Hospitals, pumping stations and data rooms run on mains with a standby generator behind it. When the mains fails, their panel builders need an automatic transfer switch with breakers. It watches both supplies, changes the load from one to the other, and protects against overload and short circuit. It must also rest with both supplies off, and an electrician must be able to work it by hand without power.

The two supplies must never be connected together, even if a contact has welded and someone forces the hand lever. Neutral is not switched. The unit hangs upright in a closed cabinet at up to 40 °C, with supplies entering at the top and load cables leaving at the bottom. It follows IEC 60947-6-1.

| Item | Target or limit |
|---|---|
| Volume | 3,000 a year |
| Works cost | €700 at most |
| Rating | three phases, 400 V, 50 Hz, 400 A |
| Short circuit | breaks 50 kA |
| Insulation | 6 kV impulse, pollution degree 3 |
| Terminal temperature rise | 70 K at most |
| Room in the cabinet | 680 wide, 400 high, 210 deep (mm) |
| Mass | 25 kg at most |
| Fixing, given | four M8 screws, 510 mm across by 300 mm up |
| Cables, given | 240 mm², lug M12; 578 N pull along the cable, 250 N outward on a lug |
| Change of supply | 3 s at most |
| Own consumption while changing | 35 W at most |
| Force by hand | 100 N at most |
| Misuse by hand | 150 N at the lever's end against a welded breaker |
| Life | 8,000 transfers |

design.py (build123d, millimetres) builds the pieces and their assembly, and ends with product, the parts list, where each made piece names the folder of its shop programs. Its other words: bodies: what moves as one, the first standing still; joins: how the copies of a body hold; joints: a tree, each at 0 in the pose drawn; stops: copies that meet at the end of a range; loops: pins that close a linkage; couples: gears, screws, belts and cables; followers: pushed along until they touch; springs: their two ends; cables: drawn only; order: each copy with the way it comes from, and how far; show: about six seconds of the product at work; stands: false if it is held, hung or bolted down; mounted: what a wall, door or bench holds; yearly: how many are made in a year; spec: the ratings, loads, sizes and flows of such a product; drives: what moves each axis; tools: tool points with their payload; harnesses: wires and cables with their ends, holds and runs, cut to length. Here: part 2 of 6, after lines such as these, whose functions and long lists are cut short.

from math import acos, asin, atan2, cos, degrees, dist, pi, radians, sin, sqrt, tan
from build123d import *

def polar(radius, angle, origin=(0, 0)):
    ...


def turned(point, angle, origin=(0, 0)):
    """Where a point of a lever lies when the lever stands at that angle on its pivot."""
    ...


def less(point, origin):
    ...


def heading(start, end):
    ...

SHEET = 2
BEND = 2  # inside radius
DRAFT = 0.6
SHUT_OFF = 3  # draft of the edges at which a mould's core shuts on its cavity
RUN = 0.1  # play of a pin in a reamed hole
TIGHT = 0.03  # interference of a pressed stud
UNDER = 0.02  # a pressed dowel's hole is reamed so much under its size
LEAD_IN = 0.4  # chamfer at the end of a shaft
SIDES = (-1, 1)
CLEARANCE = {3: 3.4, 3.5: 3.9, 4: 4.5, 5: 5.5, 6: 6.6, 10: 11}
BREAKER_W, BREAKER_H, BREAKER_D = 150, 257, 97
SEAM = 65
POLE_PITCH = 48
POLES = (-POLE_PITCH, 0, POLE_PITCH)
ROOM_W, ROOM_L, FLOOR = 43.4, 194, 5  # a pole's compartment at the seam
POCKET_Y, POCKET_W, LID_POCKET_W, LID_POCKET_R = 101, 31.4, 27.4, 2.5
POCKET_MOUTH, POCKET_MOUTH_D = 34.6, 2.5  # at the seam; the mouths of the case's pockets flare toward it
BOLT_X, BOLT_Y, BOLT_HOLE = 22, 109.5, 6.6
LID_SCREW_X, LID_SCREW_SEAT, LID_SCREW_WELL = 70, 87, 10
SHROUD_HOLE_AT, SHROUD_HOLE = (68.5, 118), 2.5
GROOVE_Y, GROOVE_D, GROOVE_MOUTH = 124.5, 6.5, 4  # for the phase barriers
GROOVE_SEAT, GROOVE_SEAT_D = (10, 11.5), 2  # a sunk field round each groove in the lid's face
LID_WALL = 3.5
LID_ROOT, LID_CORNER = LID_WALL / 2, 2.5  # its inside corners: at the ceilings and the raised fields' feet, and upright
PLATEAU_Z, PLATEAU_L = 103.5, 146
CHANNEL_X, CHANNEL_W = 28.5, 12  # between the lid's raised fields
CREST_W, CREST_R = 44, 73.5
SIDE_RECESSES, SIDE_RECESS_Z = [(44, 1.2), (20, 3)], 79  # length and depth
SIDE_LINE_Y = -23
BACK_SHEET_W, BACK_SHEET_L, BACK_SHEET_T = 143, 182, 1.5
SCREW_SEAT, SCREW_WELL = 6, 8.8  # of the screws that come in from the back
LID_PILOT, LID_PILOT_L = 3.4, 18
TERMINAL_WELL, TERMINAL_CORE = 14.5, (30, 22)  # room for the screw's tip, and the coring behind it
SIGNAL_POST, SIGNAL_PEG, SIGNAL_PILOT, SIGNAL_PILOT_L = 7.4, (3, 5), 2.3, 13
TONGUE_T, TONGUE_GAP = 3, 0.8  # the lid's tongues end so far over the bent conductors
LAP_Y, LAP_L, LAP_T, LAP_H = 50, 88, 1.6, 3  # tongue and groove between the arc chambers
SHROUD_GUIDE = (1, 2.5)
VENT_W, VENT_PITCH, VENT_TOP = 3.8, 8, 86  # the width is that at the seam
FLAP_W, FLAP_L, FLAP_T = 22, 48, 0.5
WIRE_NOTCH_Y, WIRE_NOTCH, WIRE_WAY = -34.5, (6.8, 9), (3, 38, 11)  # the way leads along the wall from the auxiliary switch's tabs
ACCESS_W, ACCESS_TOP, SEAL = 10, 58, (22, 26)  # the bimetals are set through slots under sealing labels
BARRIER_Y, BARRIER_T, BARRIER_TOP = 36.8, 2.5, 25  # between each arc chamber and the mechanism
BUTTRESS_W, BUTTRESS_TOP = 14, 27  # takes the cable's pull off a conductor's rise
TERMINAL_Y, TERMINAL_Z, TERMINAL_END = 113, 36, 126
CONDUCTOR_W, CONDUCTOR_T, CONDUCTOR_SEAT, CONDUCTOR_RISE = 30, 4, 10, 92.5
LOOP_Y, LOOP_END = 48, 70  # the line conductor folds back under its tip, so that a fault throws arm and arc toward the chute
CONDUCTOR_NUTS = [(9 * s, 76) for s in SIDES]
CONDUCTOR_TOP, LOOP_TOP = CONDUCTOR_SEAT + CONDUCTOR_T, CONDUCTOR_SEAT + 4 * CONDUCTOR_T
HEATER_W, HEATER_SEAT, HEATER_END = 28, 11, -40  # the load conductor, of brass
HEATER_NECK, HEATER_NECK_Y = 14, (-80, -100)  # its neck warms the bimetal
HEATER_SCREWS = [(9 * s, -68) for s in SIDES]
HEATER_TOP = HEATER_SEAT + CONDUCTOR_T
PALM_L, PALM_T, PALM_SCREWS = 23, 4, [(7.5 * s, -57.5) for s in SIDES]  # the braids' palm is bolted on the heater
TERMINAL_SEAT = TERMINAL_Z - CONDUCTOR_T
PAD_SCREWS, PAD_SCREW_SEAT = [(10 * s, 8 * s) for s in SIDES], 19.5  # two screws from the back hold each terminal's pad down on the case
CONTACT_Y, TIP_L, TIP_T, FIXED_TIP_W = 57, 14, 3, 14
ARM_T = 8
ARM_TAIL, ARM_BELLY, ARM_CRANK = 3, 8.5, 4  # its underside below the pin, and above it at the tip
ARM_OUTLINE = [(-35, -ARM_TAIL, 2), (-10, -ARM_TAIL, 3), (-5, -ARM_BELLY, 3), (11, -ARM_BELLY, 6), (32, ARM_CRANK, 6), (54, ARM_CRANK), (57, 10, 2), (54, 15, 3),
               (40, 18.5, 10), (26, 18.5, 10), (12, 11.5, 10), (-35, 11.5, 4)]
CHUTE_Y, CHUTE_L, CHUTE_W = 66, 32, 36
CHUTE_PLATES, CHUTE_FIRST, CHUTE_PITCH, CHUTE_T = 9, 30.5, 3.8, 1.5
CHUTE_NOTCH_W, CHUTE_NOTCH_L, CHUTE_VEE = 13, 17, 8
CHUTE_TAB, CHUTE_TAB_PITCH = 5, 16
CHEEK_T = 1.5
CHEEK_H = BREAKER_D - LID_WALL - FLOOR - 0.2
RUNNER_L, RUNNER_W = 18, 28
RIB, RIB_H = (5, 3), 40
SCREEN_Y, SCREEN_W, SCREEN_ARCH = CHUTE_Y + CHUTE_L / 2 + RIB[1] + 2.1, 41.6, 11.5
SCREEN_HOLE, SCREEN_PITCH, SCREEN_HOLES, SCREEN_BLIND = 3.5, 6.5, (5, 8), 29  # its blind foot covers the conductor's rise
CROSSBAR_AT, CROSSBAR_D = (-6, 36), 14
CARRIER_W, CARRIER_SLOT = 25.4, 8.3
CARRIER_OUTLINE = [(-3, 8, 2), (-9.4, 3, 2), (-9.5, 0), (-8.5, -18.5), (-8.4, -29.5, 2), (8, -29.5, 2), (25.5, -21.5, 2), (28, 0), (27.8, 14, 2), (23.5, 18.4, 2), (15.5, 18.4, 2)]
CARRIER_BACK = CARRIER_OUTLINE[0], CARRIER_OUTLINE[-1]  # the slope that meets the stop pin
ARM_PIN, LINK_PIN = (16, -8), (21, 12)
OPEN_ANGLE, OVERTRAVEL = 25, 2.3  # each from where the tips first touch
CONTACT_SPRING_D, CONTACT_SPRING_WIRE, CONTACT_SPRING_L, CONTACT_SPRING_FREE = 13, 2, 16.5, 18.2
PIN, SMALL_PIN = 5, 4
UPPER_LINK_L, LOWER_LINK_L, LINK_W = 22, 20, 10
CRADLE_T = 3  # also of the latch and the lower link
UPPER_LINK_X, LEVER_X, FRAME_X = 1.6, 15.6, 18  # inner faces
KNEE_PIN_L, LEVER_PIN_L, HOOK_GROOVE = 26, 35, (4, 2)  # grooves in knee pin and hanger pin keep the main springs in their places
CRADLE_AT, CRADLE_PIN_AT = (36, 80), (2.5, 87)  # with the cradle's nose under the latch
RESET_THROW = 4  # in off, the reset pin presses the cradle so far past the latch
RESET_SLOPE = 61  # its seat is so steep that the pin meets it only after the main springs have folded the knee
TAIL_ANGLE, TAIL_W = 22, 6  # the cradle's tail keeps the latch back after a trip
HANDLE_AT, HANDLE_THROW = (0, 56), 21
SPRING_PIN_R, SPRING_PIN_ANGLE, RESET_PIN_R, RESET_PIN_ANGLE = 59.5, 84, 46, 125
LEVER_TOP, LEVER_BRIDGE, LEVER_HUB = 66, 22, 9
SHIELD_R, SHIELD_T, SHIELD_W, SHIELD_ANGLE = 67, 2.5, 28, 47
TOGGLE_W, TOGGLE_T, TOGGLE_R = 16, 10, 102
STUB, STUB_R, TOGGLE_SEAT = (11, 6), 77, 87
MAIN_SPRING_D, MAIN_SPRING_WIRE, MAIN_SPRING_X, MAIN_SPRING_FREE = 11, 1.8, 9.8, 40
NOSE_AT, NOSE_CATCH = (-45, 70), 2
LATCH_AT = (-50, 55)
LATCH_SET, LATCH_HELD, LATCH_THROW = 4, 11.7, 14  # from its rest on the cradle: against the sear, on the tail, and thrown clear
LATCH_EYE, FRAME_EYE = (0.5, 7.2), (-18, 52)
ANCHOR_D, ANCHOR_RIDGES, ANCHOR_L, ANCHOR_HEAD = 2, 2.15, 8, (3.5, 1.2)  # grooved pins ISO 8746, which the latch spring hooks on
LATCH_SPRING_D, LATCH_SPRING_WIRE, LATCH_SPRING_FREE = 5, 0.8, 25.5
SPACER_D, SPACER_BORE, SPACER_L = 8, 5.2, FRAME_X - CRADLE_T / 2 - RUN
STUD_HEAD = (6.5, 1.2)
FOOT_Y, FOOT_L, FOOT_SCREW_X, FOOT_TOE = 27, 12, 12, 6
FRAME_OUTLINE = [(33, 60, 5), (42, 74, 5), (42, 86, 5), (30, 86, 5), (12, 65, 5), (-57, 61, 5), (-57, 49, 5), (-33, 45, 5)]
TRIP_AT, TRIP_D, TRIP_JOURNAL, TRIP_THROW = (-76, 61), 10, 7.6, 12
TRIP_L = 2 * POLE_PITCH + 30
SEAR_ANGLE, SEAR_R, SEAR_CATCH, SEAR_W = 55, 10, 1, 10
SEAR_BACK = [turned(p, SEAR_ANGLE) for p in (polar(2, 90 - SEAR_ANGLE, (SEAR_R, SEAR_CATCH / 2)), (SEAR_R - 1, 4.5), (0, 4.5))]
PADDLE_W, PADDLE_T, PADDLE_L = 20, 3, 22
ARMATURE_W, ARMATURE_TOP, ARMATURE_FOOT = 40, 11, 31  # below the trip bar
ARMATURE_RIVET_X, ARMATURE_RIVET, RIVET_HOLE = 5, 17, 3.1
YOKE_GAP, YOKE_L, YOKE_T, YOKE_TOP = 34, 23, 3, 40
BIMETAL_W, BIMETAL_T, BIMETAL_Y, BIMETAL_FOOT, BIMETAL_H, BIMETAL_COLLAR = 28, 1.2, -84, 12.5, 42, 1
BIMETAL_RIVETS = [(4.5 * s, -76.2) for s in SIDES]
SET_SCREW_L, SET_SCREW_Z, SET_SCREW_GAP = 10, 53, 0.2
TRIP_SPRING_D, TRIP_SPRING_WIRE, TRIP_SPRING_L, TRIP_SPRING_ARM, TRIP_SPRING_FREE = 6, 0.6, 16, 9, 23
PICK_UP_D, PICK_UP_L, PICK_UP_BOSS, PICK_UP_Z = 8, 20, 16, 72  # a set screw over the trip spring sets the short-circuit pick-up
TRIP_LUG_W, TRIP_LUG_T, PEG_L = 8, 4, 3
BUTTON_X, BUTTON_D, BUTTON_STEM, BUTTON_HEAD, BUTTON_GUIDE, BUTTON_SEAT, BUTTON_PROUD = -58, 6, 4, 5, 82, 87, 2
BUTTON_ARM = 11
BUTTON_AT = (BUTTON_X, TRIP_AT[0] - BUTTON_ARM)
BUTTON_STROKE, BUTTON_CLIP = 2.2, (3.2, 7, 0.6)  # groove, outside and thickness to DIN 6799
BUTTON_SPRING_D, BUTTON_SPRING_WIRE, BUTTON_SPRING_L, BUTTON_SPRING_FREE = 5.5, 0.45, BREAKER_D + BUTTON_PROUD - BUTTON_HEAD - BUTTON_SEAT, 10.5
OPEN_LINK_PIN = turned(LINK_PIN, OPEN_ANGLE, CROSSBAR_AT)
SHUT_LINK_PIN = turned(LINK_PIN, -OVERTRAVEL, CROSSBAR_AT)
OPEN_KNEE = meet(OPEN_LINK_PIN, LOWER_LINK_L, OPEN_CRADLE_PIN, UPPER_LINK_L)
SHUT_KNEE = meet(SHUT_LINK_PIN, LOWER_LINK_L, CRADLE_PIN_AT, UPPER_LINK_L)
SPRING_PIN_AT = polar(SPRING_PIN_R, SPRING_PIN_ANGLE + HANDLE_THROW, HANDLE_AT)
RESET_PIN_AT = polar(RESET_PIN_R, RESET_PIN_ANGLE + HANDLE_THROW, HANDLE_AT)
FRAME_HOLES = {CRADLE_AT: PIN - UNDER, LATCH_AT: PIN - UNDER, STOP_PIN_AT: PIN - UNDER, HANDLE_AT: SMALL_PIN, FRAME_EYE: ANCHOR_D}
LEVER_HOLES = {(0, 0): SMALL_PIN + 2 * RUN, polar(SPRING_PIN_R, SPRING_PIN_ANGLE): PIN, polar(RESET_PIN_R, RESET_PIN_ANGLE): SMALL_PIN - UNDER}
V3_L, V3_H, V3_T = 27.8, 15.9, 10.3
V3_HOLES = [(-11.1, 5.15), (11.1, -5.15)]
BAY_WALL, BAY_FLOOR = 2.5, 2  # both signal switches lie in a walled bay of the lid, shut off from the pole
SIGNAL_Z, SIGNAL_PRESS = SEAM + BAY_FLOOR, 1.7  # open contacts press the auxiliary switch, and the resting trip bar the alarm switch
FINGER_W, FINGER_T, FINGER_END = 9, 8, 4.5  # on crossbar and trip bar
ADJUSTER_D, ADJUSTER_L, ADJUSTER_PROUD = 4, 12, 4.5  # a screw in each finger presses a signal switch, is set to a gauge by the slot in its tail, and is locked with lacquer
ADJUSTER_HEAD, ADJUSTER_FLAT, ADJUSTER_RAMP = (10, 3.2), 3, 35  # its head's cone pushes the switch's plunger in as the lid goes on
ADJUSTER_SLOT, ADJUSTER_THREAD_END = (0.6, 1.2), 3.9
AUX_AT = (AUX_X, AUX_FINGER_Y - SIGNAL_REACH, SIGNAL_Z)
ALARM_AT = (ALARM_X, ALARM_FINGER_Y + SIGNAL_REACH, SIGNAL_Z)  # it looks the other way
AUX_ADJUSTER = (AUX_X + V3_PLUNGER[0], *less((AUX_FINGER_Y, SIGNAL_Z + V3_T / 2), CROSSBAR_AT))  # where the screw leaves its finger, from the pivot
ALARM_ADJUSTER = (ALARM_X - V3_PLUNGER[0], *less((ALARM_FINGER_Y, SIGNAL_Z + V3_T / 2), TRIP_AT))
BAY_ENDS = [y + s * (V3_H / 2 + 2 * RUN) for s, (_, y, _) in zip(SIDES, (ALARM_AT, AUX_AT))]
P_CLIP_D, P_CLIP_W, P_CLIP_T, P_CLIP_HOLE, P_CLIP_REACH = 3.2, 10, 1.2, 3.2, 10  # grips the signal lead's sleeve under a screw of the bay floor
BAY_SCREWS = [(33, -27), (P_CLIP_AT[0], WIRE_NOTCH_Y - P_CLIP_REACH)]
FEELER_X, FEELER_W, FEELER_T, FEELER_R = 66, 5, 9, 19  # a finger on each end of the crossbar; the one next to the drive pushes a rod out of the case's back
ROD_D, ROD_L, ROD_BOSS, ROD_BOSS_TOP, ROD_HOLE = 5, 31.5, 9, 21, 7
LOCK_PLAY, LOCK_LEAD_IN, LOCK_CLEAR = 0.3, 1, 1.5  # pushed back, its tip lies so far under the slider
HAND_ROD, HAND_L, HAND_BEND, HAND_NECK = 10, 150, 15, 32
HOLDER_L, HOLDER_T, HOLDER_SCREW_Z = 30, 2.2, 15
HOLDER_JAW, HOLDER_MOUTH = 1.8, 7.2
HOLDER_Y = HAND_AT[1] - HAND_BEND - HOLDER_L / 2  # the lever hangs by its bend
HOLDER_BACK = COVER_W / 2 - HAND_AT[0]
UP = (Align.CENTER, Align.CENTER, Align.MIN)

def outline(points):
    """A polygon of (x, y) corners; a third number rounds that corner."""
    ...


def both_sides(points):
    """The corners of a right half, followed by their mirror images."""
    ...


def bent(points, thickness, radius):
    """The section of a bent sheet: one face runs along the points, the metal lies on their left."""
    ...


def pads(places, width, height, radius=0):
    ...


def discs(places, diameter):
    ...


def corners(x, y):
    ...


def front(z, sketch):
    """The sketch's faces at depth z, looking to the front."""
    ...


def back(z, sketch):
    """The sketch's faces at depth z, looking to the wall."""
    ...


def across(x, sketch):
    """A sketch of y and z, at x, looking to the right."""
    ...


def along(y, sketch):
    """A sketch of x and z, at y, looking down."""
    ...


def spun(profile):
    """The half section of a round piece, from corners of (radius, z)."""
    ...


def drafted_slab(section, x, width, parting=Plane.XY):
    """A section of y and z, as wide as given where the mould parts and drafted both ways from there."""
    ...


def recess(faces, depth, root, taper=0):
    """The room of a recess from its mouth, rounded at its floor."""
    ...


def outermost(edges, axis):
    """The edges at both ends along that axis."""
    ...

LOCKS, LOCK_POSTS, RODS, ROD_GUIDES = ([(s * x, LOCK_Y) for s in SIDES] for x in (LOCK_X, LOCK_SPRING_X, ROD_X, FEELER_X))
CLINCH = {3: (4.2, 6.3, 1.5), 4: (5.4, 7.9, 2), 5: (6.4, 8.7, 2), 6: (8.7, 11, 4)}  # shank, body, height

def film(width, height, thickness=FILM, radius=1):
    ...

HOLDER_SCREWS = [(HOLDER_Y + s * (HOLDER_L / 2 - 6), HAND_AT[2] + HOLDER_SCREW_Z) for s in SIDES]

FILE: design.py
def make_lever_holder():
    wall, bore, mouth = HOLDER_BACK, HAND_ROD - 2 * TIGHT, HOLDER_MOUTH / 2
    plate = outline([(wall - 1, -bore / 2 - 2), (wall + HOLDER_T + RUN, -bore / 2 - 2, 0.5), (wall + HOLDER_T + RUN, HOLDER_SCREW_Z + 5, 0.5), (wall - 1, HOLDER_SCREW_Z + 5)])
    lead_in = outline([(0, -mouth), (8, -mouth - 2), (8, mouth + 2), (0, mouth)])
    with BuildPart() as holder:
        for section in (plate, pads([(wall / 2, 0)], -wall, HOLDER_T), discs([(0, 0)], HAND_ROD + 2 * HOLDER_JAW)):
            extrude(along(0, section), HOLDER_L / 2, both=True, taper=DRAFT)
        fillet(holder.edges().filter_by(Edge.is_interior), 1)
        for section in (discs([(0, 0)], bore), lead_in):
            extrude(along(0, section), HOLDER_L / 2, both=True, taper=-DRAFT, mode=Mode.SUBTRACT)
        split(bisect_by=Plane.YZ.offset(wall))
        extrude(across(wall, discs([(y - HOLDER_Y, HOLDER_SCREW_Z) for y, _ in HOLDER_SCREWS], CLEARANCE[3])), HOLDER_T + 1, mode=Mode.SUBTRACT)
    return holder.part


# Breaker

LID_SCREWS = corners(LID_SCREW_X, BOLT_Y)
LINE_SCREWS, LOAD_SCREWS, PALM_BOLTS, HEATER_RIVETS = ([(x + dx, y) for x in POLES for dx, y in pair] for pair in (CONDUCTOR_NUTS, HEATER_SCREWS, PALM_SCREWS, BIMETAL_RIVETS))
CONDUCTOR_SCREWS = LINE_SCREWS + LOAD_SCREWS
TERMINALS = [(x, s * TERMINAL_Y) for s in (1, -1) for x in POLES]
LINE_PAD_SCREWS, LOAD_PAD_SCREWS = ([(x, s * TERMINAL_Y + y) for x, y in PAD_SCREWS] for s in (1, -1))
TERMINAL_FIXINGS = [(x + dx, y + dy) for x, y in TERMINALS for dx, dy in PAD_SCREWS]
FOOT_SCREWS = corners(FOOT_SCREW_X, FOOT_Y)
VENTS = [(x + k * VENT_PITCH, POCKET_Y - 2) for x in POLES for k in (-1, 0, 1)]
PARTITIONS = [s * POLE_PITCH / 2 for s in SIDES]
SIGNAL_PEGS = [(x + dx, y + dy) for x, y, _ in (AUX_AT, ALARM_AT) for dx, dy in V3_HOLES]
BAY_GATES = [(x, y + s * BAY_WALL / 2) for s, (x, _, _), y in zip(SIDES, (ALARM_ADJUSTER, AUX_ADJUSTER), BAY_ENDS)]  # for the adjusters; the switches shut them from within
TRIP_SPRING_AT = (-POLE_PITCH, TRIP_AT[0] + TRIP_SPRING_ARM, TRIP_AT[1] + TRIP_LUG_T / 2)


def end_pockets(width, start, radius=0):
    return pads([(x, s * (start + 20)) for x in POLES for s in SIDES], width, 40, radius)


def barrier_grooves():
    """Bores and mouths of the phase barriers' grooves; the corners have half a groove each."""
    bores = discs(corners(POLE_PITCH / 2, GROOVE_Y) + corners(BREAKER_W / 2, GROOVE_Y - 2), GROOVE_D)
    return bores, pads(corners(POLE_PITCH / 2, BREAKER_H / 2), GROOVE_MOUTH, 2 * (BREAKER_H / 2 - GROOVE_Y))


def journal_slot(centre, diameter):
    """A bearing that is open to the seam."""
    (y, z), half = centre, diameter / 2 + 0.15
    flare = (SEAM - z) * tan(radians(DRAFT))
    with BuildSketch() as sketch:
        add(discs([centre], 2 * half))
        add(outline([(y - half, z), (y + half, z), (y + half + flare, SEAM), (y - half - flare, SEAM)]))
    return sketch.sketch


def pocket_mouths():
    """The flared mouths of the case's terminal pockets; they reach out past its ends."""
    with BuildPart() as mouths:
        places = [(x, s * BREAKER_H / 2) for x in POLES for s in SIDES]
        extrude(back(SEAM, pads(places, POCKET_MOUTH, 2 * POCKET_MOUTH_D, 2)), SEAM - TERMINAL_SEAT, taper=SHUT_OFF)
    return mouths.part


def make_breaker_case():
    seat, seat_l, buttress_l = CONDUCTOR_SEAT - FLOOR, 35, ROOM_L / 2 - CONDUCTOR_RISE
    rib_ys = [CHUTE_Y + s * ((CHUTE_L + RIB[1]) / 2 + 1.2) for s in SIDES] + [SCREEN_Y + (CHEEK_T + RIB[1]) / 2 + 0.15]
    ribs = [(x + s * (CHUTE_W / 2 + 2), y) for x in POLES for s in SIDES for y in rib_ys]
    with BuildPart() as case:
        extrude(back(SEAM, pads([(0, 0)], BREAKER_W, BREAKER_H, 1.5)), SEAM, taper=DRAFT)
        extrude(back(SEAM, pads([(x, 0) for x in POLES], ROOM_W, ROOM_L, 2)), SEAM - FLOOR, taper=DRAFT, mode=Mode.SUBTRACT)
        extrude(back(SEAM, end_pockets(POCKET_W, ROOM_L / 2 - 2)), SEAM - TERMINAL_SEAT, taper=DRAFT, mode=Mode.SUBTRACT)
        add(pocket_mouths(), mode=Mode.SUBTRACT)
        for groove in barrier_grooves():
            extrude(back(SEAM, groove), SEAM, taper=-DRAFT, mode=Mode.SUBTRACT)
        extrude(back(SEAM, discs([(s * BREAKER_W / 2, SIDE_LINE_Y) for s in SIDES], 0.8)), SEAM, taper=-DRAFT, mode=Mode.SUBTRACT)
        # Seats for conductors, yokes and the mechanism, barriers, buttresses, ribs that locate chutes and screens, the interlock rod's guides, and the partitions' tongues
        extrude(front(FLOOR, pads([(x, LOOP_Y + seat_l / 2) for x in POLES], CONDUCTOR_W + 1, seat_l, 1)), seat, taper=3)
        extrude(front(FLOOR, pads([(x, HEATER_SCREWS[0][1]) for x in POLES], HEATER_W + 4, SCREW_WELL + 3, 1)), HEATER_SEAT - YOKE_T - FLOOR, taper=3)
        extrude(front(HEATER_SEAT - YOKE_T, pads([(x, HEATER_SCREWS[0][1]) for x in POLES], HEATER_W + 2, SCREW_WELL + 0.6, 1)), YOKE_T, taper=3)
        extrude(front(FLOOR, pads([(x, HEATER_END - 5) for x in POLES], HEATER_W, 8, 1)), HEATER_SEAT - YOKE_T - FLOOR, taper=3)
        extrude(front(FLOOR, pads([(x, BARRIER_Y) for x in POLES], ROOM_W + 1, BARRIER_T)), BARRIER_TOP - FLOOR, taper=DRAFT)
        extrude(front(FLOOR, pads([(x, s * (ROOM_L - buttress_l + RUN) / 2) for x in POLES for s in SIDES], BUTTRESS_W, buttress_l)), BUTTRESS_TOP - FLOOR, taper=DRAFT)
        extrude(front(FLOOR, pads([(0, s * (FOOT_Y + 1.5)) for s in SIDES], ROOM_W + 1, FOOT_L + 5)), seat, taper=3)
        extrude(front(FLOOR, pads(ribs, *RIB)), RIB_H, taper=DRAFT)
        extrude(back(ROD_BOSS_TOP, pads(ROD_GUIDES, ROD_BOSS, ROD_BOSS, 1)), ROD_BOSS_TOP - FLOOR, taper=-DRAFT)
        extrude(front(SEAM, pads([(x, LAP_Y) for x in PARTITIONS], LAP_T, LAP_L)), LAP_H, taper=2)
        for x in PARTITIONS:
            for slot in (journal_slot(CROSSBAR_AT, CROSSBAR_D), journal_slot(TRIP_AT, TRIP_JOURNAL)):
                extrude(across(x, slot), 4, both=True, mode=Mode.SUBTRACT)
        for at in TERMINALS:  # captive nuts M10
            extrude(back(TERMINAL_SEAT, Pos(*at) * hexagon(NUT[10][0] + 0.4)), NUT[10][1] + RUN, taper=DRAFT, mode=Mode.SUBTRACT)
        extrude(back(TERMINAL_SEAT, discs(TERMINALS, CLEARANCE[10] + 0.3)), TERMINAL_WELL, taper=DRAFT, mode=Mode.SUBTRACT)
        # From the back: coring, the sheet's recess and the screws' wells
        extrude(front(0, pads(TERMINALS, *TERMINAL_CORE, 3)), TERMINAL_WELL, taper=1, mode=Mode.SUBTRACT)
        extrude(pads([(0, 0)], BACK_SHEET_W + 0.6, BACK_SHEET_L + 0.6, 1), BACK_SHEET_T, mode=Mode.SUBTRACT)
        extrude(front(0, discs(CONDUCTOR_SCREWS + FOOT_SCREWS, SCREW_WELL)), SCREW_SEAT, taper=1, mode=Mode.SUBTRACT)
        extrude(discs(CONDUCTOR_SCREWS + FOOT_SCREWS, CLEARANCE[4]), HEATER_SEAT, mode=Mode.SUBTRACT)
        extrude(back(PAD_SCREW_SEAT, discs(TERMINAL_FIXINGS, SCREW_WELL)), PAD_SCREW_SEAT, taper=-DRAFT, mode=Mode.SUBTRACT)
        extrude(front(PAD_SCREW_SEAT, discs(TERMINAL_FIXINGS, CLEARANCE[4])), TERMINAL_SEAT - PAD_SCREW_SEAT, taper=-DRAFT, mode=Mode.SUBTRACT)
        extrude(back(ROD_BOSS_TOP, discs(ROD_GUIDES, ROD_D + LOCK_PLAY)), ROD_BOSS_TOP, taper=-DRAFT, mode=Mode.SUBTRACT)
        extrude(back(SEAM, discs(corners(BOLT_X, BOLT_Y), BOLT_HOLE)), SEAM, taper=-DRAFT, mode=Mode.SUBTRACT)
        extrude(back(SEAM, discs(LID_SCREWS, LID_PILOT)), LID_PILOT_L, mode=Mode.SUBTRACT)
    return case.part


def wire_way(play):
    depth, length, _ = WIRE_WAY
    return pads([(POLE_PITCH + ROOM_W / 2, BAY_ENDS[1] - 0.5 - length / 2)], 2 * (depth - play), length - 2 * play, 1)


def lid_notches():
    """The vents and the signal wires' notch, from the seam up; they reach out past the lid's walls."""
    with BuildPart() as notches:
        extrude(front(SEAM, pads(VENTS, VENT_W, 8)), VENT_TOP - SEAM, taper=SHUT_OFF)
        extrude(front(SEAM, pads([(BREAKER_W / 2, WIRE_NOTCH_Y)], 8, WIRE_NOTCH[0])), WIRE_NOTCH[1], taper=SHUT_OFF)
    return notches.part

def make_breaker_lid():
    height, ceiling, cove = BREAKER_D - SEAM, PLATEAU_Z - LID_WALL, BREAKER_D - LID_WALL - LID_CORNER
    crest, vault = (discs([HANDLE_AT], 2 * r) & pads([(0, z + 20)], BREAKER_H, 40) for r, z in ((CREST_R, BREAKER_D), (SHIELD_R + SHIELD_T + 0.7, BREAKER_D - LID_WALL)))
    field_x, field_w = (CHANNEL_X + CHANNEL_W / 2 + BREAKER_W / 2) / 2 - 1, BREAKER_W / 2 - CHANNEL_X - CHANNEL_W / 2 - 2 * LID_WALL - 3
    slot = 2 * CREST_R * sin(radians(HANDLE_THROW + 1)) + TOGGLE_T
    with BuildPart() as lever_room:
        add(drafted_slab(vault, 0, 2 * (LEVER_X + SHEET + 0.8), Plane.XY.offset(BREAKER_D - LID_WALL)))
        fillet(lever_room.edges().filter_by(lambda e: e.center().Z > ceiling), LID_ROOT)
    with BuildPart() as lid:
        extrude(front(SEAM, pads([(0, 0)], BREAKER_W, BREAKER_H, 1.5)), PLATEAU_Z - SEAM, taper=DRAFT)
        add(drafted_slab(crest, 0, CREST_W, Plane.XY.offset(BREAKER_D)))
        with Locations(*[(x, 0) for x in POLES]):
            add(recess(front(SEAM, pads([(0, 0)], ROOM_W, ROOM_L, LID_CORNER)), height - LID_WALL, LID_ROOT, DRAFT), mode=Mode.SUBTRACT)
        for places, width in (([(0, 0)], CREST_W - 2 * LID_WALL), ([(s * field_x, 0) for s in SIDES], field_w)):
            with Locations(*places):
                add(recess(front(cove, pads([(0, 0)], width, PLATEAU_L - 2 * LID_WALL - 1, LID_CORNER)), ceiling - cove, LID_ROOT, 1), mode=Mode.SUBTRACT)
        add(lever_room.part, mode=Mode.SUBTRACT)
        extrude(front(ceiling, pads([(0, 0)], TOGGLE_W + 2, slot, 1)), HANDLE_AT[1] + CREST_R - ceiling, taper=1, mode=Mode.SUBTRACT)
        extrude(back(BREAKER_D, end_pockets(LID_POCKET_W, POCKET_Y - 0.5, LID_POCKET_R)), height, taper=DRAFT, mode=Mode.SUBTRACT)
        fillet(outermost(lid.edges(Select.LAST).filter_by(Axis.Z, tolerance=2), Axis.Y), 1.5)
        for groove in barrier_grooves():
            extrude(back(BREAKER_D, groove), height, taper=DRAFT, mode=Mode.SUBTRACT)
        extrude(back(BREAKER_D, pads(corners(POLE_PITCH / 2, BREAKER_H / 2), GROOVE_SEAT[0], 2 * GROOVE_SEAT[1], 1)), GROOVE_SEAT_D, taper=3, mode=Mode.SUBTRACT)
        guides = [(x + s * LID_POCKET_W / 2, y) for x, y in TERMINALS for s in SIDES]  # for a terminal shroud
        extrude(back(BREAKER_D, pads(guides, 2 * SHROUD_GUIDE[0], SHROUD_GUIDE[1])), height - LID_WALL, taper=DRAFT, mode=Mode.SUBTRACT)
        extrude(front(SEAM, pads([(x, LAP_Y) for x in PARTITIONS], LAP_T + 0.3, LAP_L + 0.3)), LAP_H + 0.2, taper=2, mode=Mode.SUBTRACT)
        # Tongues close the ends over the conductors and keep the crossbar in its bearings
        tongues = [(x, s * (ROOM_L + TONGUE_T) / 2) for x in POLES for s in SIDES]
        extrude(back(SEAM, pads(tongues, POCKET_W - 0.4, TONGUE_T)), SEAM - TERMINAL_Z - TONGUE_GAP, taper=DRAFT)
        extrude(back(SEAM, pads([(x, CROSSBAR_AT[0]) for x in PARTITIONS], POLE_PITCH - ROOM_W, CROSSBAR_D + 0.4)), SEAM - CROSSBAR_AT[1] - CROSSBAR_D / 2 - 0.15, taper=DRAFT)
        extrude(back(SEAM, pads(VENTS, VENT_W, 8)), SEAM - TERMINAL_Z, taper=-DRAFT, mode=Mode.SUBTRACT)
        add(lid_notches(), mode=Mode.SUBTRACT)
        extrude(front(TERMINAL_Z, pads([(x, 2 - POCKET_Y) for x in POLES], ACCESS_W, 8)), ACCESS_TOP - TERMINAL_Z, taper=DRAFT, mode=Mode.SUBTRACT)
        # The signal switches' bay with its posts and wire way, the pick-up screw's boss, and the trip button's guide
        extrude(front(SEAM, pads([(POLE_PITCH, y) for _, y in BAY_GATES], ROOM_W + 1, BAY_WALL)), ceiling - SEAM, taper=-DRAFT)
        extrude(front(SEAM, pads(BAY_GATES, ADJUSTER_HEAD[0] + 1.5, 2 * BAY_WALL)), BAY_FLOOR + V3_T, taper=DRAFT, mode=Mode.SUBTRACT)
        extrude(back(ceiling, discs(SIGNAL_PEGS, SIGNAL_POST)), ceiling - SIGNAL_Z - V3_T - RUN, taper=DRAFT)
        extrude(back(SIGNAL_Z + V3_T + RUN, discs(SIGNAL_PEGS, SIGNAL_PEG[0])), SIGNAL_PEG[1], taper=DRAFT)
        for post, clip in zip(BAY_SCREWS, (0, 2 * P_CLIP_T)):
            extrude(back(ceiling, discs([post], SIGNAL_POST)), ceiling - SIGNAL_Z - clip, taper=DRAFT)
        extrude(front(SIGNAL_Z, discs(BAY_SCREWS, SIGNAL_PILOT)), SIGNAL_PILOT_L, mode=Mode.SUBTRACT)
        extrude(front(SEAM, wire_way(0)), WIRE_WAY[2], taper=DRAFT, mode=Mode.SUBTRACT)
        extrude(back(ceiling, discs([TRIP_SPRING_AT[:2]], PICK_UP_BOSS)), ceiling - PICK_UP_Z, taper=DRAFT)
        extrude(front(PICK_UP_Z, discs([TRIP_SPRING_AT[:2]], PICK_UP_D)), PLATEAU_Z - PICK_UP_Z, mode=Mode.SUBTRACT)
        extrude(back(BREAKER_D - LID_WALL, discs([BUTTON_AT], BUTTON_D + 5)), BREAKER_D - LID_WALL - BUTTON_GUIDE, taper=1)
        extrude(front(BUTTON_SEAT, discs([BUTTON_AT], BUTTON_D + 0.3)), BREAKER_D - BUTTON_SEAT, taper=-DRAFT, mode=Mode.SUBTRACT)
        extrude(front(BUTTON_GUIDE, discs([BUTTON_AT], BUTTON_STEM + 0.3)), BUTTON_SEAT - BUTTON_GUIDE, taper=-DRAFT, mode=Mode.SUBTRACT)
        for s in SIDES:
            add(recess(back(PLATEAU_Z, pads([(0, s * (PLATEAU_L / 2 + 30))], 2 * BREAKER_W, 60)), PLATEAU_Z - BREAKER_D, LID_ROOT, 5), mode=Mode.SUBTRACT)
            add(recess(back(PLATEAU_Z, pads([(s * CHANNEL_X, 0)], CHANNEL_W, BREAKER_H)), PLATEAU_Z - BREAKER_D, LID_ROOT, 1), mode=Mode.SUBTRACT)
        for length, depth in SIDE_RECESSES:
            recesses = pads([(s * BREAKER_W / 2, 0) for s in SIDES], 2 * depth + 1, length)
            extrude(back(PLATEAU_Z, recesses), PLATEAU_Z - SIDE_RECESS_Z, taper=DRAFT, mode=Mode.SUBTRACT)
        wells = pads(corners(LID_SCREW_X + LID_SCREW_WELL / 2, BOLT_Y), 2 * LID_SCREW_WELL, LID_SCREW_WELL, LID_SCREW_WELL / 2 - 0.2)
        extrude(back(BREAKER_D, wells), BREAKER_D - LID_SCREW_SEAT, taper=1, mode=Mode.SUBTRACT)
        extrude(front(SEAM, discs(LID_SCREWS, CLEARANCE[4]) + discs(corners(BOLT_X, BOLT_Y), BOLT_HOLE)), height, taper=-DRAFT, mode=Mode.SUBTRACT)
        extrude(back(BREAKER_D, discs(corners(*SHROUD_HOLE_AT), SHROUD_HOLE)), 8, mode=Mode.SUBTRACT)
    return lid.part


def make_back_sheet():
    """It is stuck on with its hole toward the drive, and shuts the other rod guide."""
    with BuildPart() as sheet:
        extrude(pads([(0, 0)], BACK_SHEET_W, BACK_SHEET_L, 1) - discs(ROD_GUIDES[1:], ROD_HOLE), BACK_SHEET_T)
    return sheet.part


def make_bay_floor():
    (near, far), play = BAY_ENDS, 1.5 * RUN
    with BuildPart() as floor:
        with BuildSketch():
            add([pads([(POLE_PITCH, (near + far) / 2)], ROOM_W - 2 * play, far - near - 2 * play, 0.5), wire_way(play)])
            add(discs(BAY_SCREWS, CLEARANCE[3]), mode=Mode.SUBTRACT)
        extrude(amount=BAY_FLOOR)
    return floor.part


def make_calibration_seal():
    return film(*SEAL)


def make_vent_flap():
    return film(FLAP_W, FLAP_L, FLAP_T)


def conductor_section(start, seat):
    """The run along the case's floor, the rise and the terminal."""
    return bent([(start, seat), (CONDUCTOR_RISE, seat), (CONDUCTOR_RISE, TERMINAL_SEAT), (TERMINAL_END, TERMINAL_SEAT)], CONDUCTOR_T, CONDUCTOR_T)


def make_conductor():
    with BuildSketch() as section:
        with Locations((LOOP_Y, (CONDUCTOR_SEAT + LOOP_TOP) / 2)):
            Circle(2 * CONDUCTOR_T)
            Circle(CONDUCTOR_T, mode=Mode.SUBTRACT)
            Rectangle(LOOP_TOP, LOOP_TOP, align=(Align.MIN, Align.CENTER), mode=Mode.SUBTRACT)
        add([conductor_section(LOOP_Y, CONDUCTOR_SEAT), pads([((LOOP_Y + LOOP_END) / 2, LOOP_TOP - CONDUCTOR_T / 2)], LOOP_END - LOOP_Y, CONDUCTOR_T)])
    with BuildPart() as conductor:
        extrude(across(0, section.sketch), CONDUCTOR_W / 2, both=True)
        extrude(discs([(0, TERMINAL_Y)], CLEARANCE[10]) + discs(CONDUCTOR_NUTS, CLINCH[4][0]) + discs(LINE_PAD_SCREWS, 4), TERMINAL_Z, mode=Mode.SUBTRACT)
    return conductor.part


def make_heater():
    half, neck, (start, end) = HEATER_W / 2, HEATER_NECK / 2, HEATER_NECK_Y
    plan = both_sides([(half, -TERMINAL_END, 3), (half, end, 1), (neck, end, 2), (neck, start, 2), (half, start, 1), (half, HEATER_END, 3)])
    with BuildPart() as heater:
        extrude((Rot(0, 0, 180) * Plane.YZ.location * conductor_section(-HEATER_END, HEATER_SEAT)).faces(), half, both=True)
        extrude(outline(plan), TERMINAL_Z, mode=Mode.INTERSECT)
        with BuildSketch():
            add(discs([(0, -TERMINAL_Y)], CLEARANCE[10]) + discs(PALM_SCREWS, CLEARANCE[5]) + discs(HEATER_SCREWS + LOAD_PAD_SCREWS, 4) + discs(BIMETAL_RIVETS, RIVET_HOLE))
        extrude(amount=TERMINAL_Z, mode=Mode.SUBTRACT)
    return heater.part


def make_braid_palm():
    with BuildPart() as palm:
        extrude(pads([(0, HEATER_END - PALM_L / 2)], HEATER_W, PALM_L, 3) - discs(PALM_SCREWS, CLEARANCE[5]), PALM_T)
    return palm.part


def contact_tip(width):
    with BuildPart() as tip:
        extrude(pads([(0, 0)], width, TIP_L, 1), TIP_T)
        chamfer(tip.edges().group_by(Axis.Z)[-1], 0.4)
    return tip.part


def make_fixed_tip():
    return contact_tip(FIXED_TIP_W)


def make_moving_tip():
    return contact_tip(ARM_T)


def make_contact_arm():
    with BuildPart() as arm:
        with BuildSketch():
            add(outline(ARM_OUTLINE))
            Circle((PIN + RUN) / 2, mode=Mode.SUBTRACT)
        extrude(amount=ARM_T / 2, both=True)
    return arm.part


def make_arc_runner():
    """Takes the arc's root off the fixed tip, leads it under the chute, and covers the conductor's nuts."""
    with BuildPart() as runner:
        extrude(outline(both_sides([(FIXED_TIP_W / 2, 0, 1), (RUNNER_W / 2, RUNNER_L / 3, 2), (RUNNER_W / 2, RUNNER_L, 2)])), SHEET)
    return runner.part


def make_arc_plate(staked=True):
    proud, spread = (1, CHUTE_TAB + 1) if staked else (1.2, CHUTE_TAB)
    side, end, notch = CHUTE_W / 2, CHUTE_L / 2, CHUTE_NOTCH_W / 2
    with BuildPart() as plate:
        with BuildSketch():
            add(outline(both_sides([(0, CHUTE_NOTCH_L + CHUTE_VEE - end, 1), (notch, CHUTE_NOTCH_L - end, 3), (notch, -end, 1), (side, -end, 1), (side, end, 1)])))
            add(pads(corners(side + CHEEK_T / 2, CHUTE_TAB_PITCH / 2), CHEEK_T, CHUTE_TAB))
            add(pads(corners(side + CHEEK_T + proud / 2, CHUTE_TAB_PITCH / 2), proud, spread))  # the tabs' ends, spread by staking
        extrude(amount=CHUTE_T)
    return plate.part


def make_chute_cheek():
    slots = [(s * CHUTE_TAB_PITCH / 2, CHUTE_FIRST - FLOOR + CHUTE_T / 2 + k * CHUTE_PITCH) for s in SIDES for k in range(CHUTE_PLATES)]
    with BuildPart() as cheek:
        with BuildSketch():
            add(pads([(0, CHEEK_H / 2)], CHUTE_L + 2, CHEEK_H, 1.5))
            add(pads(slots, CHUTE_TAB + 0.1, CHUTE_T + 0.1), mode=Mode.SUBTRACT)
        extrude(amount=CHEEK_T / 2, both=True)
    return cheek.part


def make_flame_screen():
    side, arch = SCREEN_W / 2, CONDUCTOR_W / 2 + 0.5
    with BuildPart() as screen:
        with BuildSketch():
            add(outline(both_sides([(arch, SCREEN_ARCH, 1), (arch, 0, 1), (side, 0, 1), (side, CHEEK_H, 1.5)])))
            with Locations((0, (SCREEN_BLIND + CHEEK_H) / 2)), GridLocations(SCREEN_PITCH, SCREEN_PITCH, *SCREEN_HOLES):
                Circle(SCREEN_HOLE / 2, mode=Mode.SUBTRACT)
        extrude(amount=CHEEK_T / 2, both=True)
    return screen.part


def make_crossbar(drilled=True):
    reach, tail = POLE_PITCH + CARRIER_W / 2, ARM_PIN[1] - ARM_TAIL
    rest, top = ARM_PIN[1] - ARM_BELLY, CARRIER_BACK[1][1]
    x_screw, face, z_screw = AUX_ADJUSTER
    finger = [(*turned(p, -OPEN_ANGLE), 1) for p in ((face, 6), (face + FINGER_T, 6), (face + FINGER_T, z_screw + FINGER_END), (face, z_screw + FINGER_END))]
    finger[1:2] = (finger[0][0], 0), (finger[2][0] + 1, 0)  # its foot lies in the parting, and its back stands upright in the mould
    with BuildSketch() as feeler:
        Circle(CROSSBAR_D / 2)
        SlotCenterPoint((-FEELER_R / 2, 0), (0, 0), FEELER_T)
    with BuildPart() as crossbar:
        extrude(across(0, discs([(0, 0)], CROSSBAR_D)), FEELER_X, both=True)
        for s in SIDES:  # collars against the partitions, and the interlock's fingers
            add(drafted_slab(discs([(0, 0)], CROSSBAR_D + 5), s * (POLE_PITCH - ROOM_W / 2 + 2.1), 3))
            add(drafted_slab(feeler.sketch, s * FEELER_X, FEELER_W))
        for x in POLES:
            add(drafted_slab(outline(CARRIER_OUTLINE), x, CARRIER_W))
        add(drafted_slab(outline(finger), POLE_PITCH, CARRIER_W))  # presses the auxiliary switch
        extrude(front(top, pads([(POLE_PITCH - CARRIER_W / 2, 0)], CARRIER_W, 80)), z_screw, mode=Mode.SUBTRACT)
        flare = 2 * 60 * tan(radians(DRAFT))
        extrude(back(rest + 60, pads([(x, 0) for x in POLES], CARRIER_SLOT + flare, 80)), 60, taper=DRAFT, mode=Mode.SUBTRACT)
        extrude(back(rest, pads([(x, 0) for x in POLES], CARRIER_SLOT, 2 * ARM_PIN[0] + 8)), 1.5, mode=Mode.SUBTRACT)
        extrude(back(top, discs([(x, 0) for x in POLES], CONTACT_SPRING_D + 1.3)), top - tail + CONTACT_SPRING_L, taper=DRAFT, mode=Mode.SUBTRACT)
        if drilled:
            extrude(across(0, discs([ARM_PIN], PIN) + discs([LINK_PIN], PIN + RUN)), reach, both=True, mode=Mode.SUBTRACT)
            with Locations(Rot(-OPEN_ANGLE, 0, 0) * Pos(x_screw, face, z_screw) * Rot(-90, 0, 0)):
                Cylinder(ADJUSTER_D / 2, ADJUSTER_L, align=UP, mode=Mode.SUBTRACT)
    return crossbar.part


def link(length, thickness, first, second):
    with BuildPart() as plate:
        with BuildSketch():
            with Locations((length / 2, 0)):
                SlotCenterToCenter(length, LINK_W)
            add(discs([(0, 0)], first) + discs([(length, 0)], second), mode=Mode.SUBTRACT)
        extrude(amount=thickness / 2, both=True)
    return plate.part


def make_upper_link():
    return link(UPPER_LINK_L, SHEET, PIN, PIN - UNDER)


def make_lower_link():
    return link(LOWER_LINK_L, CRADLE_T, PIN - UNDER, PIN + RUN)


def hook_pin_profile(length):
    shank, end = (PIN + TIGHT) / 2, length / 2
    return [(0, -end), (shank - LEAD_IN, -end), (shank, LEAD_IN - end), (shank, end), (0, end)]


def hook_pin(length):
    groove, width = HOOK_GROOVE
    with BuildPart() as pin:
        revolve(spun(hook_pin_profile(length)), Axis.Z)
        for s in SIDES:
            extrude(front(s * MAIN_SPRING_X, discs([(0, 0)], 2 * PIN) - discs([(0, 0)], groove)), width / 2, both=True, mode=Mode.SUBTRACT)
    return pin.part


def make_knee_pin():
    return hook_pin(KNEE_PIN_L)


def make_hanger_pin():
    return hook_pin(LEVER_PIN_L)


def make_cradle():
    (ny, nz), reach, nose = NOSE_AT, dist(CRADLE_AT, NOSE_AT), heading(CRADLE_AT, NOSE_AT)
    pressed = turned(less(RESET_PIN_AT, CRADLE_AT), -RESET_THROW, CRADLE_AT)
    seat = [turned((run, -SMALL_PIN / 2), -RESET_THROW - RESET_SLOPE, pressed) for run in (24, -6)]
    way = heading(SHUT_KNEE, SHUT_LINK_PIN) + 100
    knee_stop = [turned((LINK_W / 2, run), way, SHUT_KNEE) for run in (7.5, -2.5)]
    tail = [polar(r, nose + TAIL_ANGLE, CRADLE_AT) for r in (reach + TAIL_W, reach - TAIL_W)]
    body = [(1, 87), (-16, 81, 20), (*seat[0], 2.2), (*seat[1], 1), (ny + NOSE_CATCH + 2, nz, 1), (ny - TAIL_W, nz), tail[0], (*tail[1], 2)]
    body += [(ny + 9, 56, 4), (-23, 57, 6), (-13, 75.5, 5.5), (*knee_stop[0], 3), (*knee_stop[1], 1), (20, 66, 3), (35, 76), CRADLE_AT]
    pin = less(CRADLE_PIN_AT, CRADLE_AT)
    with BuildPart() as cradle:
        with BuildSketch():
            add(outline([less(p, CRADLE_AT) for p in body]))
            Circle(reach, mode=Mode.INTERSECT)
            SlotCenterPoint((pin[0] / 2, pin[1] / 2), (0, 0), LINK_W + 1)
            add(discs([(0, 0), pin], PIN + RUN), mode=Mode.SUBTRACT)
        extrude(amount=CRADLE_T / 2, both=True)
    return cradle.part


def make_latch():
    (nx, ny), bar = less(NOSE_AT, LATCH_AT), less(TRIP_AT, LATCH_AT)
    heel = [turned((SEAR_R + run, SEAR_CATCH / 2), SEAR_ANGLE, bar) for run in (7, 0)]
    rest = turned(less(turned(less(NOSE_AT, CRADLE_AT), RESET_THROW, CRADLE_AT), LATCH_AT), LATCH_SET)
    hook = [(rest[0], 0), rest, (nx - LEAD_IN, ny), (nx + NOSE_CATCH, ny), (nx + NOSE_CATCH, ny + 1), (nx - 1, ny + 5, 2)]
    with BuildPart() as latch:
        with BuildSketch():
            add(outline([*hook, (*heel[0], 3), heel[1], turned((SEAR_R, -22), SEAR_ANGLE, bar)]))
            Circle(LINK_W / 2)
            add(discs([(0, 0)], PIN + RUN) + discs([LATCH_EYE], ANCHOR_D), mode=Mode.SUBTRACT)
        extrude(amount=CRADLE_T / 2, both=True)
    return latch.part


def make_spacer():
    with BuildPart() as spacer:
        extrude(discs([(0, 0)], SPACER_D) - discs([(0, 0)], SPACER_BORE), SPACER_L)
    return spacer.part


def make_right_frame():
    hem, end = CONDUCTOR_SEAT + 3 * SHEET, FOOT_Y + FOOT_L / 2
    foot = bent([(hem, SHEET), (CONDUCTOR_SEAT, SHEET), (CONDUCTOR_SEAT, FOOT_TOE - FRAME_X)], SHEET, BEND)
    with BuildPart() as frame:
        with BuildSketch():
            add(outline([(-end, hem), (end, hem), *FRAME_OUTLINE]))
            SlotCenterPoint((CROSSBAR_AT[0], hem), CROSSBAR_AT, CROSSBAR_D + 0.6, mode=Mode.SUBTRACT)
            add([discs([at], size) for at, size in FRAME_HOLES.items()], mode=Mode.SUBTRACT)
            add(discs([OPEN_LINK_PIN], CLEARANCE[PIN]), mode=Mode.SUBTRACT)  # the link pin is pressed in through it
        extrude(amount=SHEET)
        for s in SIDES:
            extrude(across(s * FOOT_Y, foot), FOOT_L / 2, both=True)
        extrude(along(hem, discs([(s * FOOT_Y, FOOT_SCREW_X - FRAME_X) for s in SIDES], CLINCH[4][0])), hem, mode=Mode.SUBTRACT)
    return frame.part


def make_left_frame():
    with BuildPart() as frame:
        mirror(make_right_frame(), Plane.XY)
    return frame.part


def make_handle_lever():
    outer, half, boss = LEVER_X + SHEET, LEVER_BRIDGE / 2, LEVER_HUB / 2
    reset, neck = polar(RESET_PIN_R, RESET_PIN_ANGLE), LEVER_TOP - SHEET - BEND - 1
    leg = [(boss, 0), (boss, 15, 10), (half, SPRING_PIN_R - 6, 10), (half, neck), (-half, neck), (-half, RESET_PIN_R + 4, 4)]
    leg += [(*turned((7, boss), RESET_PIN_ANGLE, reset), boss), polar(boss, RESET_PIN_ANGLE + 90)]
    with BuildPart() as lever:
        extrude(across(0, bent([(neck, -outer), (LEVER_TOP, -outer), (LEVER_TOP, outer), (neck, outer)], SHEET, BEND)), half, both=True)
        with BuildSketch(Plane.XY.offset(LEVER_X), Plane.XY.offset(-outer)):
            add(outline(leg))
            Circle(boss)
        extrude(amount=SHEET)
        for at, size in LEVER_HOLES.items():
            extrude(discs([at], size), outer, both=True, mode=Mode.SUBTRACT)
        extrude(along(LEVER_TOP, discs([(0, 0)], CLINCH[3][0])), SHEET, mode=Mode.SUBTRACT)
    return lever.part


def lever_stud_profile():
    shank, tip, (head, height) = (SMALL_PIN + TIGHT) / 2, LEVER_X - FRAME_X - SHEET - 0.2, STUD_HEAD
    return [(0, tip), (shank - 0.2, tip), (shank, tip + 0.2), (shank, 0), (head / 2, 0), (head / 2, height - 0.3), (head / 2 - 0.3, height), (0, height)]


def make_lever_stud():
    with BuildPart() as stud:
        revolve(spun(lever_stud_profile()), Axis.Z)
    return stud.part


def make_handle_shield():
    lip = LEVER_BRIDGE / 2 + RUN
    saddle = outline(both_sides([(lip, LEVER_TOP), (lip, LEVER_TOP - SHEET), (lip + 2.5, LEVER_TOP - SHEET), (lip + 2.7, SHIELD_R + 0.5)]))
    with BuildSketch() as arc:
        Circle(SHIELD_R + SHIELD_T)
        Circle(SHIELD_R, mode=Mode.SUBTRACT)
        add(outline([(0, 0), polar(2 * SHIELD_R, 90 - SHIELD_ANGLE), polar(2 * SHIELD_R, 90 + SHIELD_ANGLE)]), mode=Mode.INTERSECT)
    with BuildPart() as shield:
        add(drafted_slab(arc.sketch, 0, SHIELD_W, Plane.XY.offset(SHIELD_R / 2)))
        add(drafted_slab(saddle, 0, SHIELD_W - 4, Plane.XY.offset(SHIELD_R + 1)))
        extrude(back(STUB_R, pads([(0, 0)], *STUB, 1)), STUB_R - SHIELD_R - 1, taper=-DRAFT)
        extrude(front(LEVER_TOP, discs([(0, 0)], CLEARANCE[3] - 0.2)), STUB_R - LEVER_TOP, taper=-DRAFT, mode=Mode.SUBTRACT)
    return shield.part


def make_toggle():
    foot = SHIELD_R + SHIELD_T
    with BuildPart() as toggle:
        extrude(front(foot, pads([(0, 0)], TOGGLE_W, TOGGLE_T, 2)), TOGGLE_R - foot, taper=DRAFT)
        fillet(toggle.edges().group_by(Axis.Z)[-1], 1)
        extrude(back(STUB_R, pads([(0, 0)], *(size + RUN for size in STUB), 1)), STUB_R - foot, taper=-DRAFT, mode=Mode.SUBTRACT)
        extrude(back(TOGGLE_R, discs([(0, 0)], 6.3)), TOGGLE_R - TOGGLE_SEAT, taper=DRAFT, mode=Mode.SUBTRACT)
        extrude(front(STUB_R, discs([(0, 0)], CLEARANCE[3])), TOGGLE_SEAT - STUB_R, taper=DRAFT, mode=Mode.SUBTRACT)
    return toggle.part

def make_trip_bar(drilled=True):
    x_screw, face, z_screw = ALARM_ADJUSTER
    catch, body, neck, end = SEAR_CATCH / 2, TRIP_D / 2, TRIP_JOURNAL / 2, TRIP_L / 2
    near, far = (POLE_PITCH / 2 + s * ((POLE_PITCH - ROOM_W) / 2 + 0.3) for s in SIDES)
    sear = [turned(p, SEAR_ANGLE) for p in ((0, -catch), (SEAR_R, -catch), (SEAR_R, catch))] + SEAR_BACK
    button_root, spring_root = (TRIP_LUG_T + 2 * arm * tan(radians(DRAFT)) for arm in (BUTTON_ARM, TRIP_SPRING_ARM))
    with BuildPart() as bar:
        revolve(outline(both_sides([(near - 0.2, body), (near, neck), (far, neck), (far + 0.2, body), (end - 0.3, body), (end, 0)])).faces(), Axis.X)
        extrude(back(0, pads([(x, 0) for x in POLES], PADDLE_W, PADDLE_T)), PADDLE_L)
        fillet(bar.edges().filter_by(Axis.Y).group_by(Axis.Z)[0], 1.5)
        add(drafted_slab(outline(sear), 0, SEAR_W, Plane.XZ))
        extrude(along(0, pads([(x_screw, (z_screw + FINGER_END) / 2)], FINGER_W, z_screw + FINGER_END, 0.5)), FINGER_T / 2, both=True, taper=DRAFT)  # presses the alarm switch
        extrude(along(0, pads([(BUTTON_X, 0)], TRIP_LUG_W, button_root, 0.5)), BUTTON_ARM + 4, taper=DRAFT)  # takes the button
        extrude([-side for side in along(0, pads([(-POLE_PITCH, 0)], TRIP_LUG_W, spring_root, 0.5))], TRIP_SPRING_ARM + 3.5, taper=DRAFT)  # takes the spring
        extrude(front(0, discs([(-POLE_PITCH, TRIP_SPRING_ARM)], TRIP_SPRING_D - 2 * TRIP_SPRING_WIRE)), TRIP_LUG_T / 2 + PEG_L, taper=3)
        rivets = discs([(x + s * ARMATURE_RIVET_X, -ARMATURE_RIVET) for x in POLES for s in SIDES], RIVET_HOLE)
        extrude(along(0, rivets), PADDLE_T, both=True, mode=Mode.SUBTRACT)
        if drilled:
            extrude(along(face, discs([(x_screw, z_screw)], ADJUSTER_D)), FINGER_T, mode=Mode.SUBTRACT)
    return bar.part


def signal_adjuster_profile(shank=ADJUSTER_D):
    (head, height), flat = ADJUSTER_HEAD, ADJUSTER_FLAT / 2
    cone = (head / 2 - flat) * tan(radians(ADJUSTER_RAMP))
    return [(0, -ADJUSTER_L), (shank / 2, -ADJUSTER_L), (shank / 2, -height), (head / 2, -height), (head / 2, -cone), (flat, 0), (0, 0)]


def make_signal_adjuster():
    with BuildPart() as adjuster:
        revolve(spun(signal_adjuster_profile()), Axis.Z)
        extrude(front(-ADJUSTER_L, pads([(0, 0)], 2 * ADJUSTER_D, ADJUSTER_SLOT[0])), ADJUSTER_SLOT[1], mode=Mode.SUBTRACT)
    return adjuster.part


def make_trip_button():
    stem, cap, tip = BUTTON_STEM / 2, BUTTON_D / 2, TRIP_AT[1] + TRIP_LUG_T / 2 - BUTTON_GUIDE
    top, (groove, _, clip) = BREAKER_D + BUTTON_PROUD - BUTTON_GUIDE, BUTTON_CLIP
    with BuildPart() as button:
        revolve(spun([(0, tip), (stem, tip, stem - 0.1), (stem, top - BUTTON_HEAD), (cap, top - BUTTON_HEAD), (cap, top, 0.4), (0, top)]), Axis.Z)
        extrude(back(0, discs([(0, 0)], BUTTON_D) - discs([(0, 0)], groove)), clip + RUN / 2, mode=Mode.SUBTRACT)
        extrude(back(top, pads([(0, 0)], 1.5, BUTTON_D + 1)), BUTTON_HEAD / 2, mode=Mode.SUBTRACT)  # takes a screwdriver's tip
    return button.part


def make_armature():
    with BuildPart() as armature:
        with BuildSketch(Plane.XZ):
            add(pads([(0, -(ARMATURE_TOP + ARMATURE_FOOT) / 2)], ARMATURE_W, ARMATURE_FOOT - ARMATURE_TOP, 1))
            add(discs([(s * ARMATURE_RIVET_X, -ARMATURE_RIVET) for s in SIDES], RIVET_HOLE), mode=Mode.SUBTRACT)
        extrude(amount=-SHEET)
    return armature.part


def make_yoke():
    outer, floor, near = YOKE_GAP / 2 + YOKE_T, HEATER_SEAT - YOKE_T, HEATER_END
    pole = [(*turned((PADDLE_T / 2 + SHEET, -drop), TRIP_THROW, TRIP_AT), 1.5) for drop in (ARMATURE_FOOT + 2, PADDLE_L + 0.5)]
    side = [(near, floor), (near - YOKE_L, floor), (near - YOKE_L, floor + 16, 3), *pole, (near - 15, pole[1][1], 3), (near, floor + 11, 3)]
    with BuildPart() as yoke:
        extrude(along(near, bent([(-outer, YOKE_TOP), (-outer, floor), (outer, floor), (outer, YOKE_TOP)], YOKE_T, YOKE_T)), 2 * YOKE_L)
        extrude(across(-outer, outline(side)), 2 * outer, mode=Mode.INTERSECT)
        extrude(discs(PALM_SCREWS, CLINCH[5][0]), HEATER_SEAT, mode=Mode.SUBTRACT)
    return yoke.part


def make_bimetal():
    screw, thread = [(0, SET_SCREW_Z - HEATER_TOP)], BIMETAL_T + BIMETAL_COLLAR
    with BuildPart() as bimetal:
        extrude(across(0, bent([(0, BIMETAL_H), (0, 0), (BIMETAL_FOOT, 0)], BIMETAL_T, BEND)), BIMETAL_W / 2, both=True)
        fillet(bimetal.edges().filter_by(Axis.Y).group_by(Axis.Z)[-1] + bimetal.edges().filter_by(Axis.Z).group_by(Axis.Y)[-1], 1)
        extrude(along(thread, discs(screw, 3 + BIMETAL_T)), BIMETAL_COLLAR)  # a drawn collar lengthens the thread
        extrude(along(thread, discs(screw, 3)), thread, mode=Mode.SUBTRACT)
        extrude(discs([less(at, (0, BIMETAL_Y)) for at in BIMETAL_RIVETS], RIVET_HOLE), BIMETAL_T, mode=Mode.SUBTRACT)
    return bimetal.part


def coil(diameter, wire, length):
    with BuildPart() as spring:
        extrude(discs([(0, 0)], diameter) - discs([(0, 0)], diameter - 2 * wire), length)
    return spring.part


MAIN_SPRING_WAY = heading(OPEN_KNEE, SPRING_PIN_AT)
MAIN_SPRING_ENDS = [polar(s * HOOK_GROOVE[0] / 2, MAIN_SPRING_WAY, at) for s, at in zip(SIDES, (OPEN_KNEE, SPRING_PIN_AT))]  # inside its hooks
LATCH_EYE_AT = turned(LATCH_EYE, -LATCH_SET, LATCH_AT)
LATCH_SPRING_ENDS = Vector(ANCHOR_L - CRADLE_T / 2, *LATCH_EYE_AT), Vector(FRAME_X + SHEET - ANCHOR_L, *FRAME_EYE)  # under its anchors' heads


def make_main_spring():
    return coil(MAIN_SPRING_D, MAIN_SPRING_WIRE, dist(*MAIN_SPRING_ENDS))


def make_latch_spring():
    return coil(LATCH_SPRING_D, LATCH_SPRING_WIRE, dist(*LATCH_SPRING_ENDS))


def make_contact_spring():
    return coil(CONTACT_SPRING_D, CONTACT_SPRING_WIRE, CONTACT_SPRING_L)


def make_button_spring():
    return coil(BUTTON_SPRING_D, BUTTON_SPRING_WIRE, BUTTON_SPRING_L)


def make_trip_spring():
    return coil(TRIP_SPRING_D, TRIP_SPRING_WIRE, TRIP_SPRING_L)
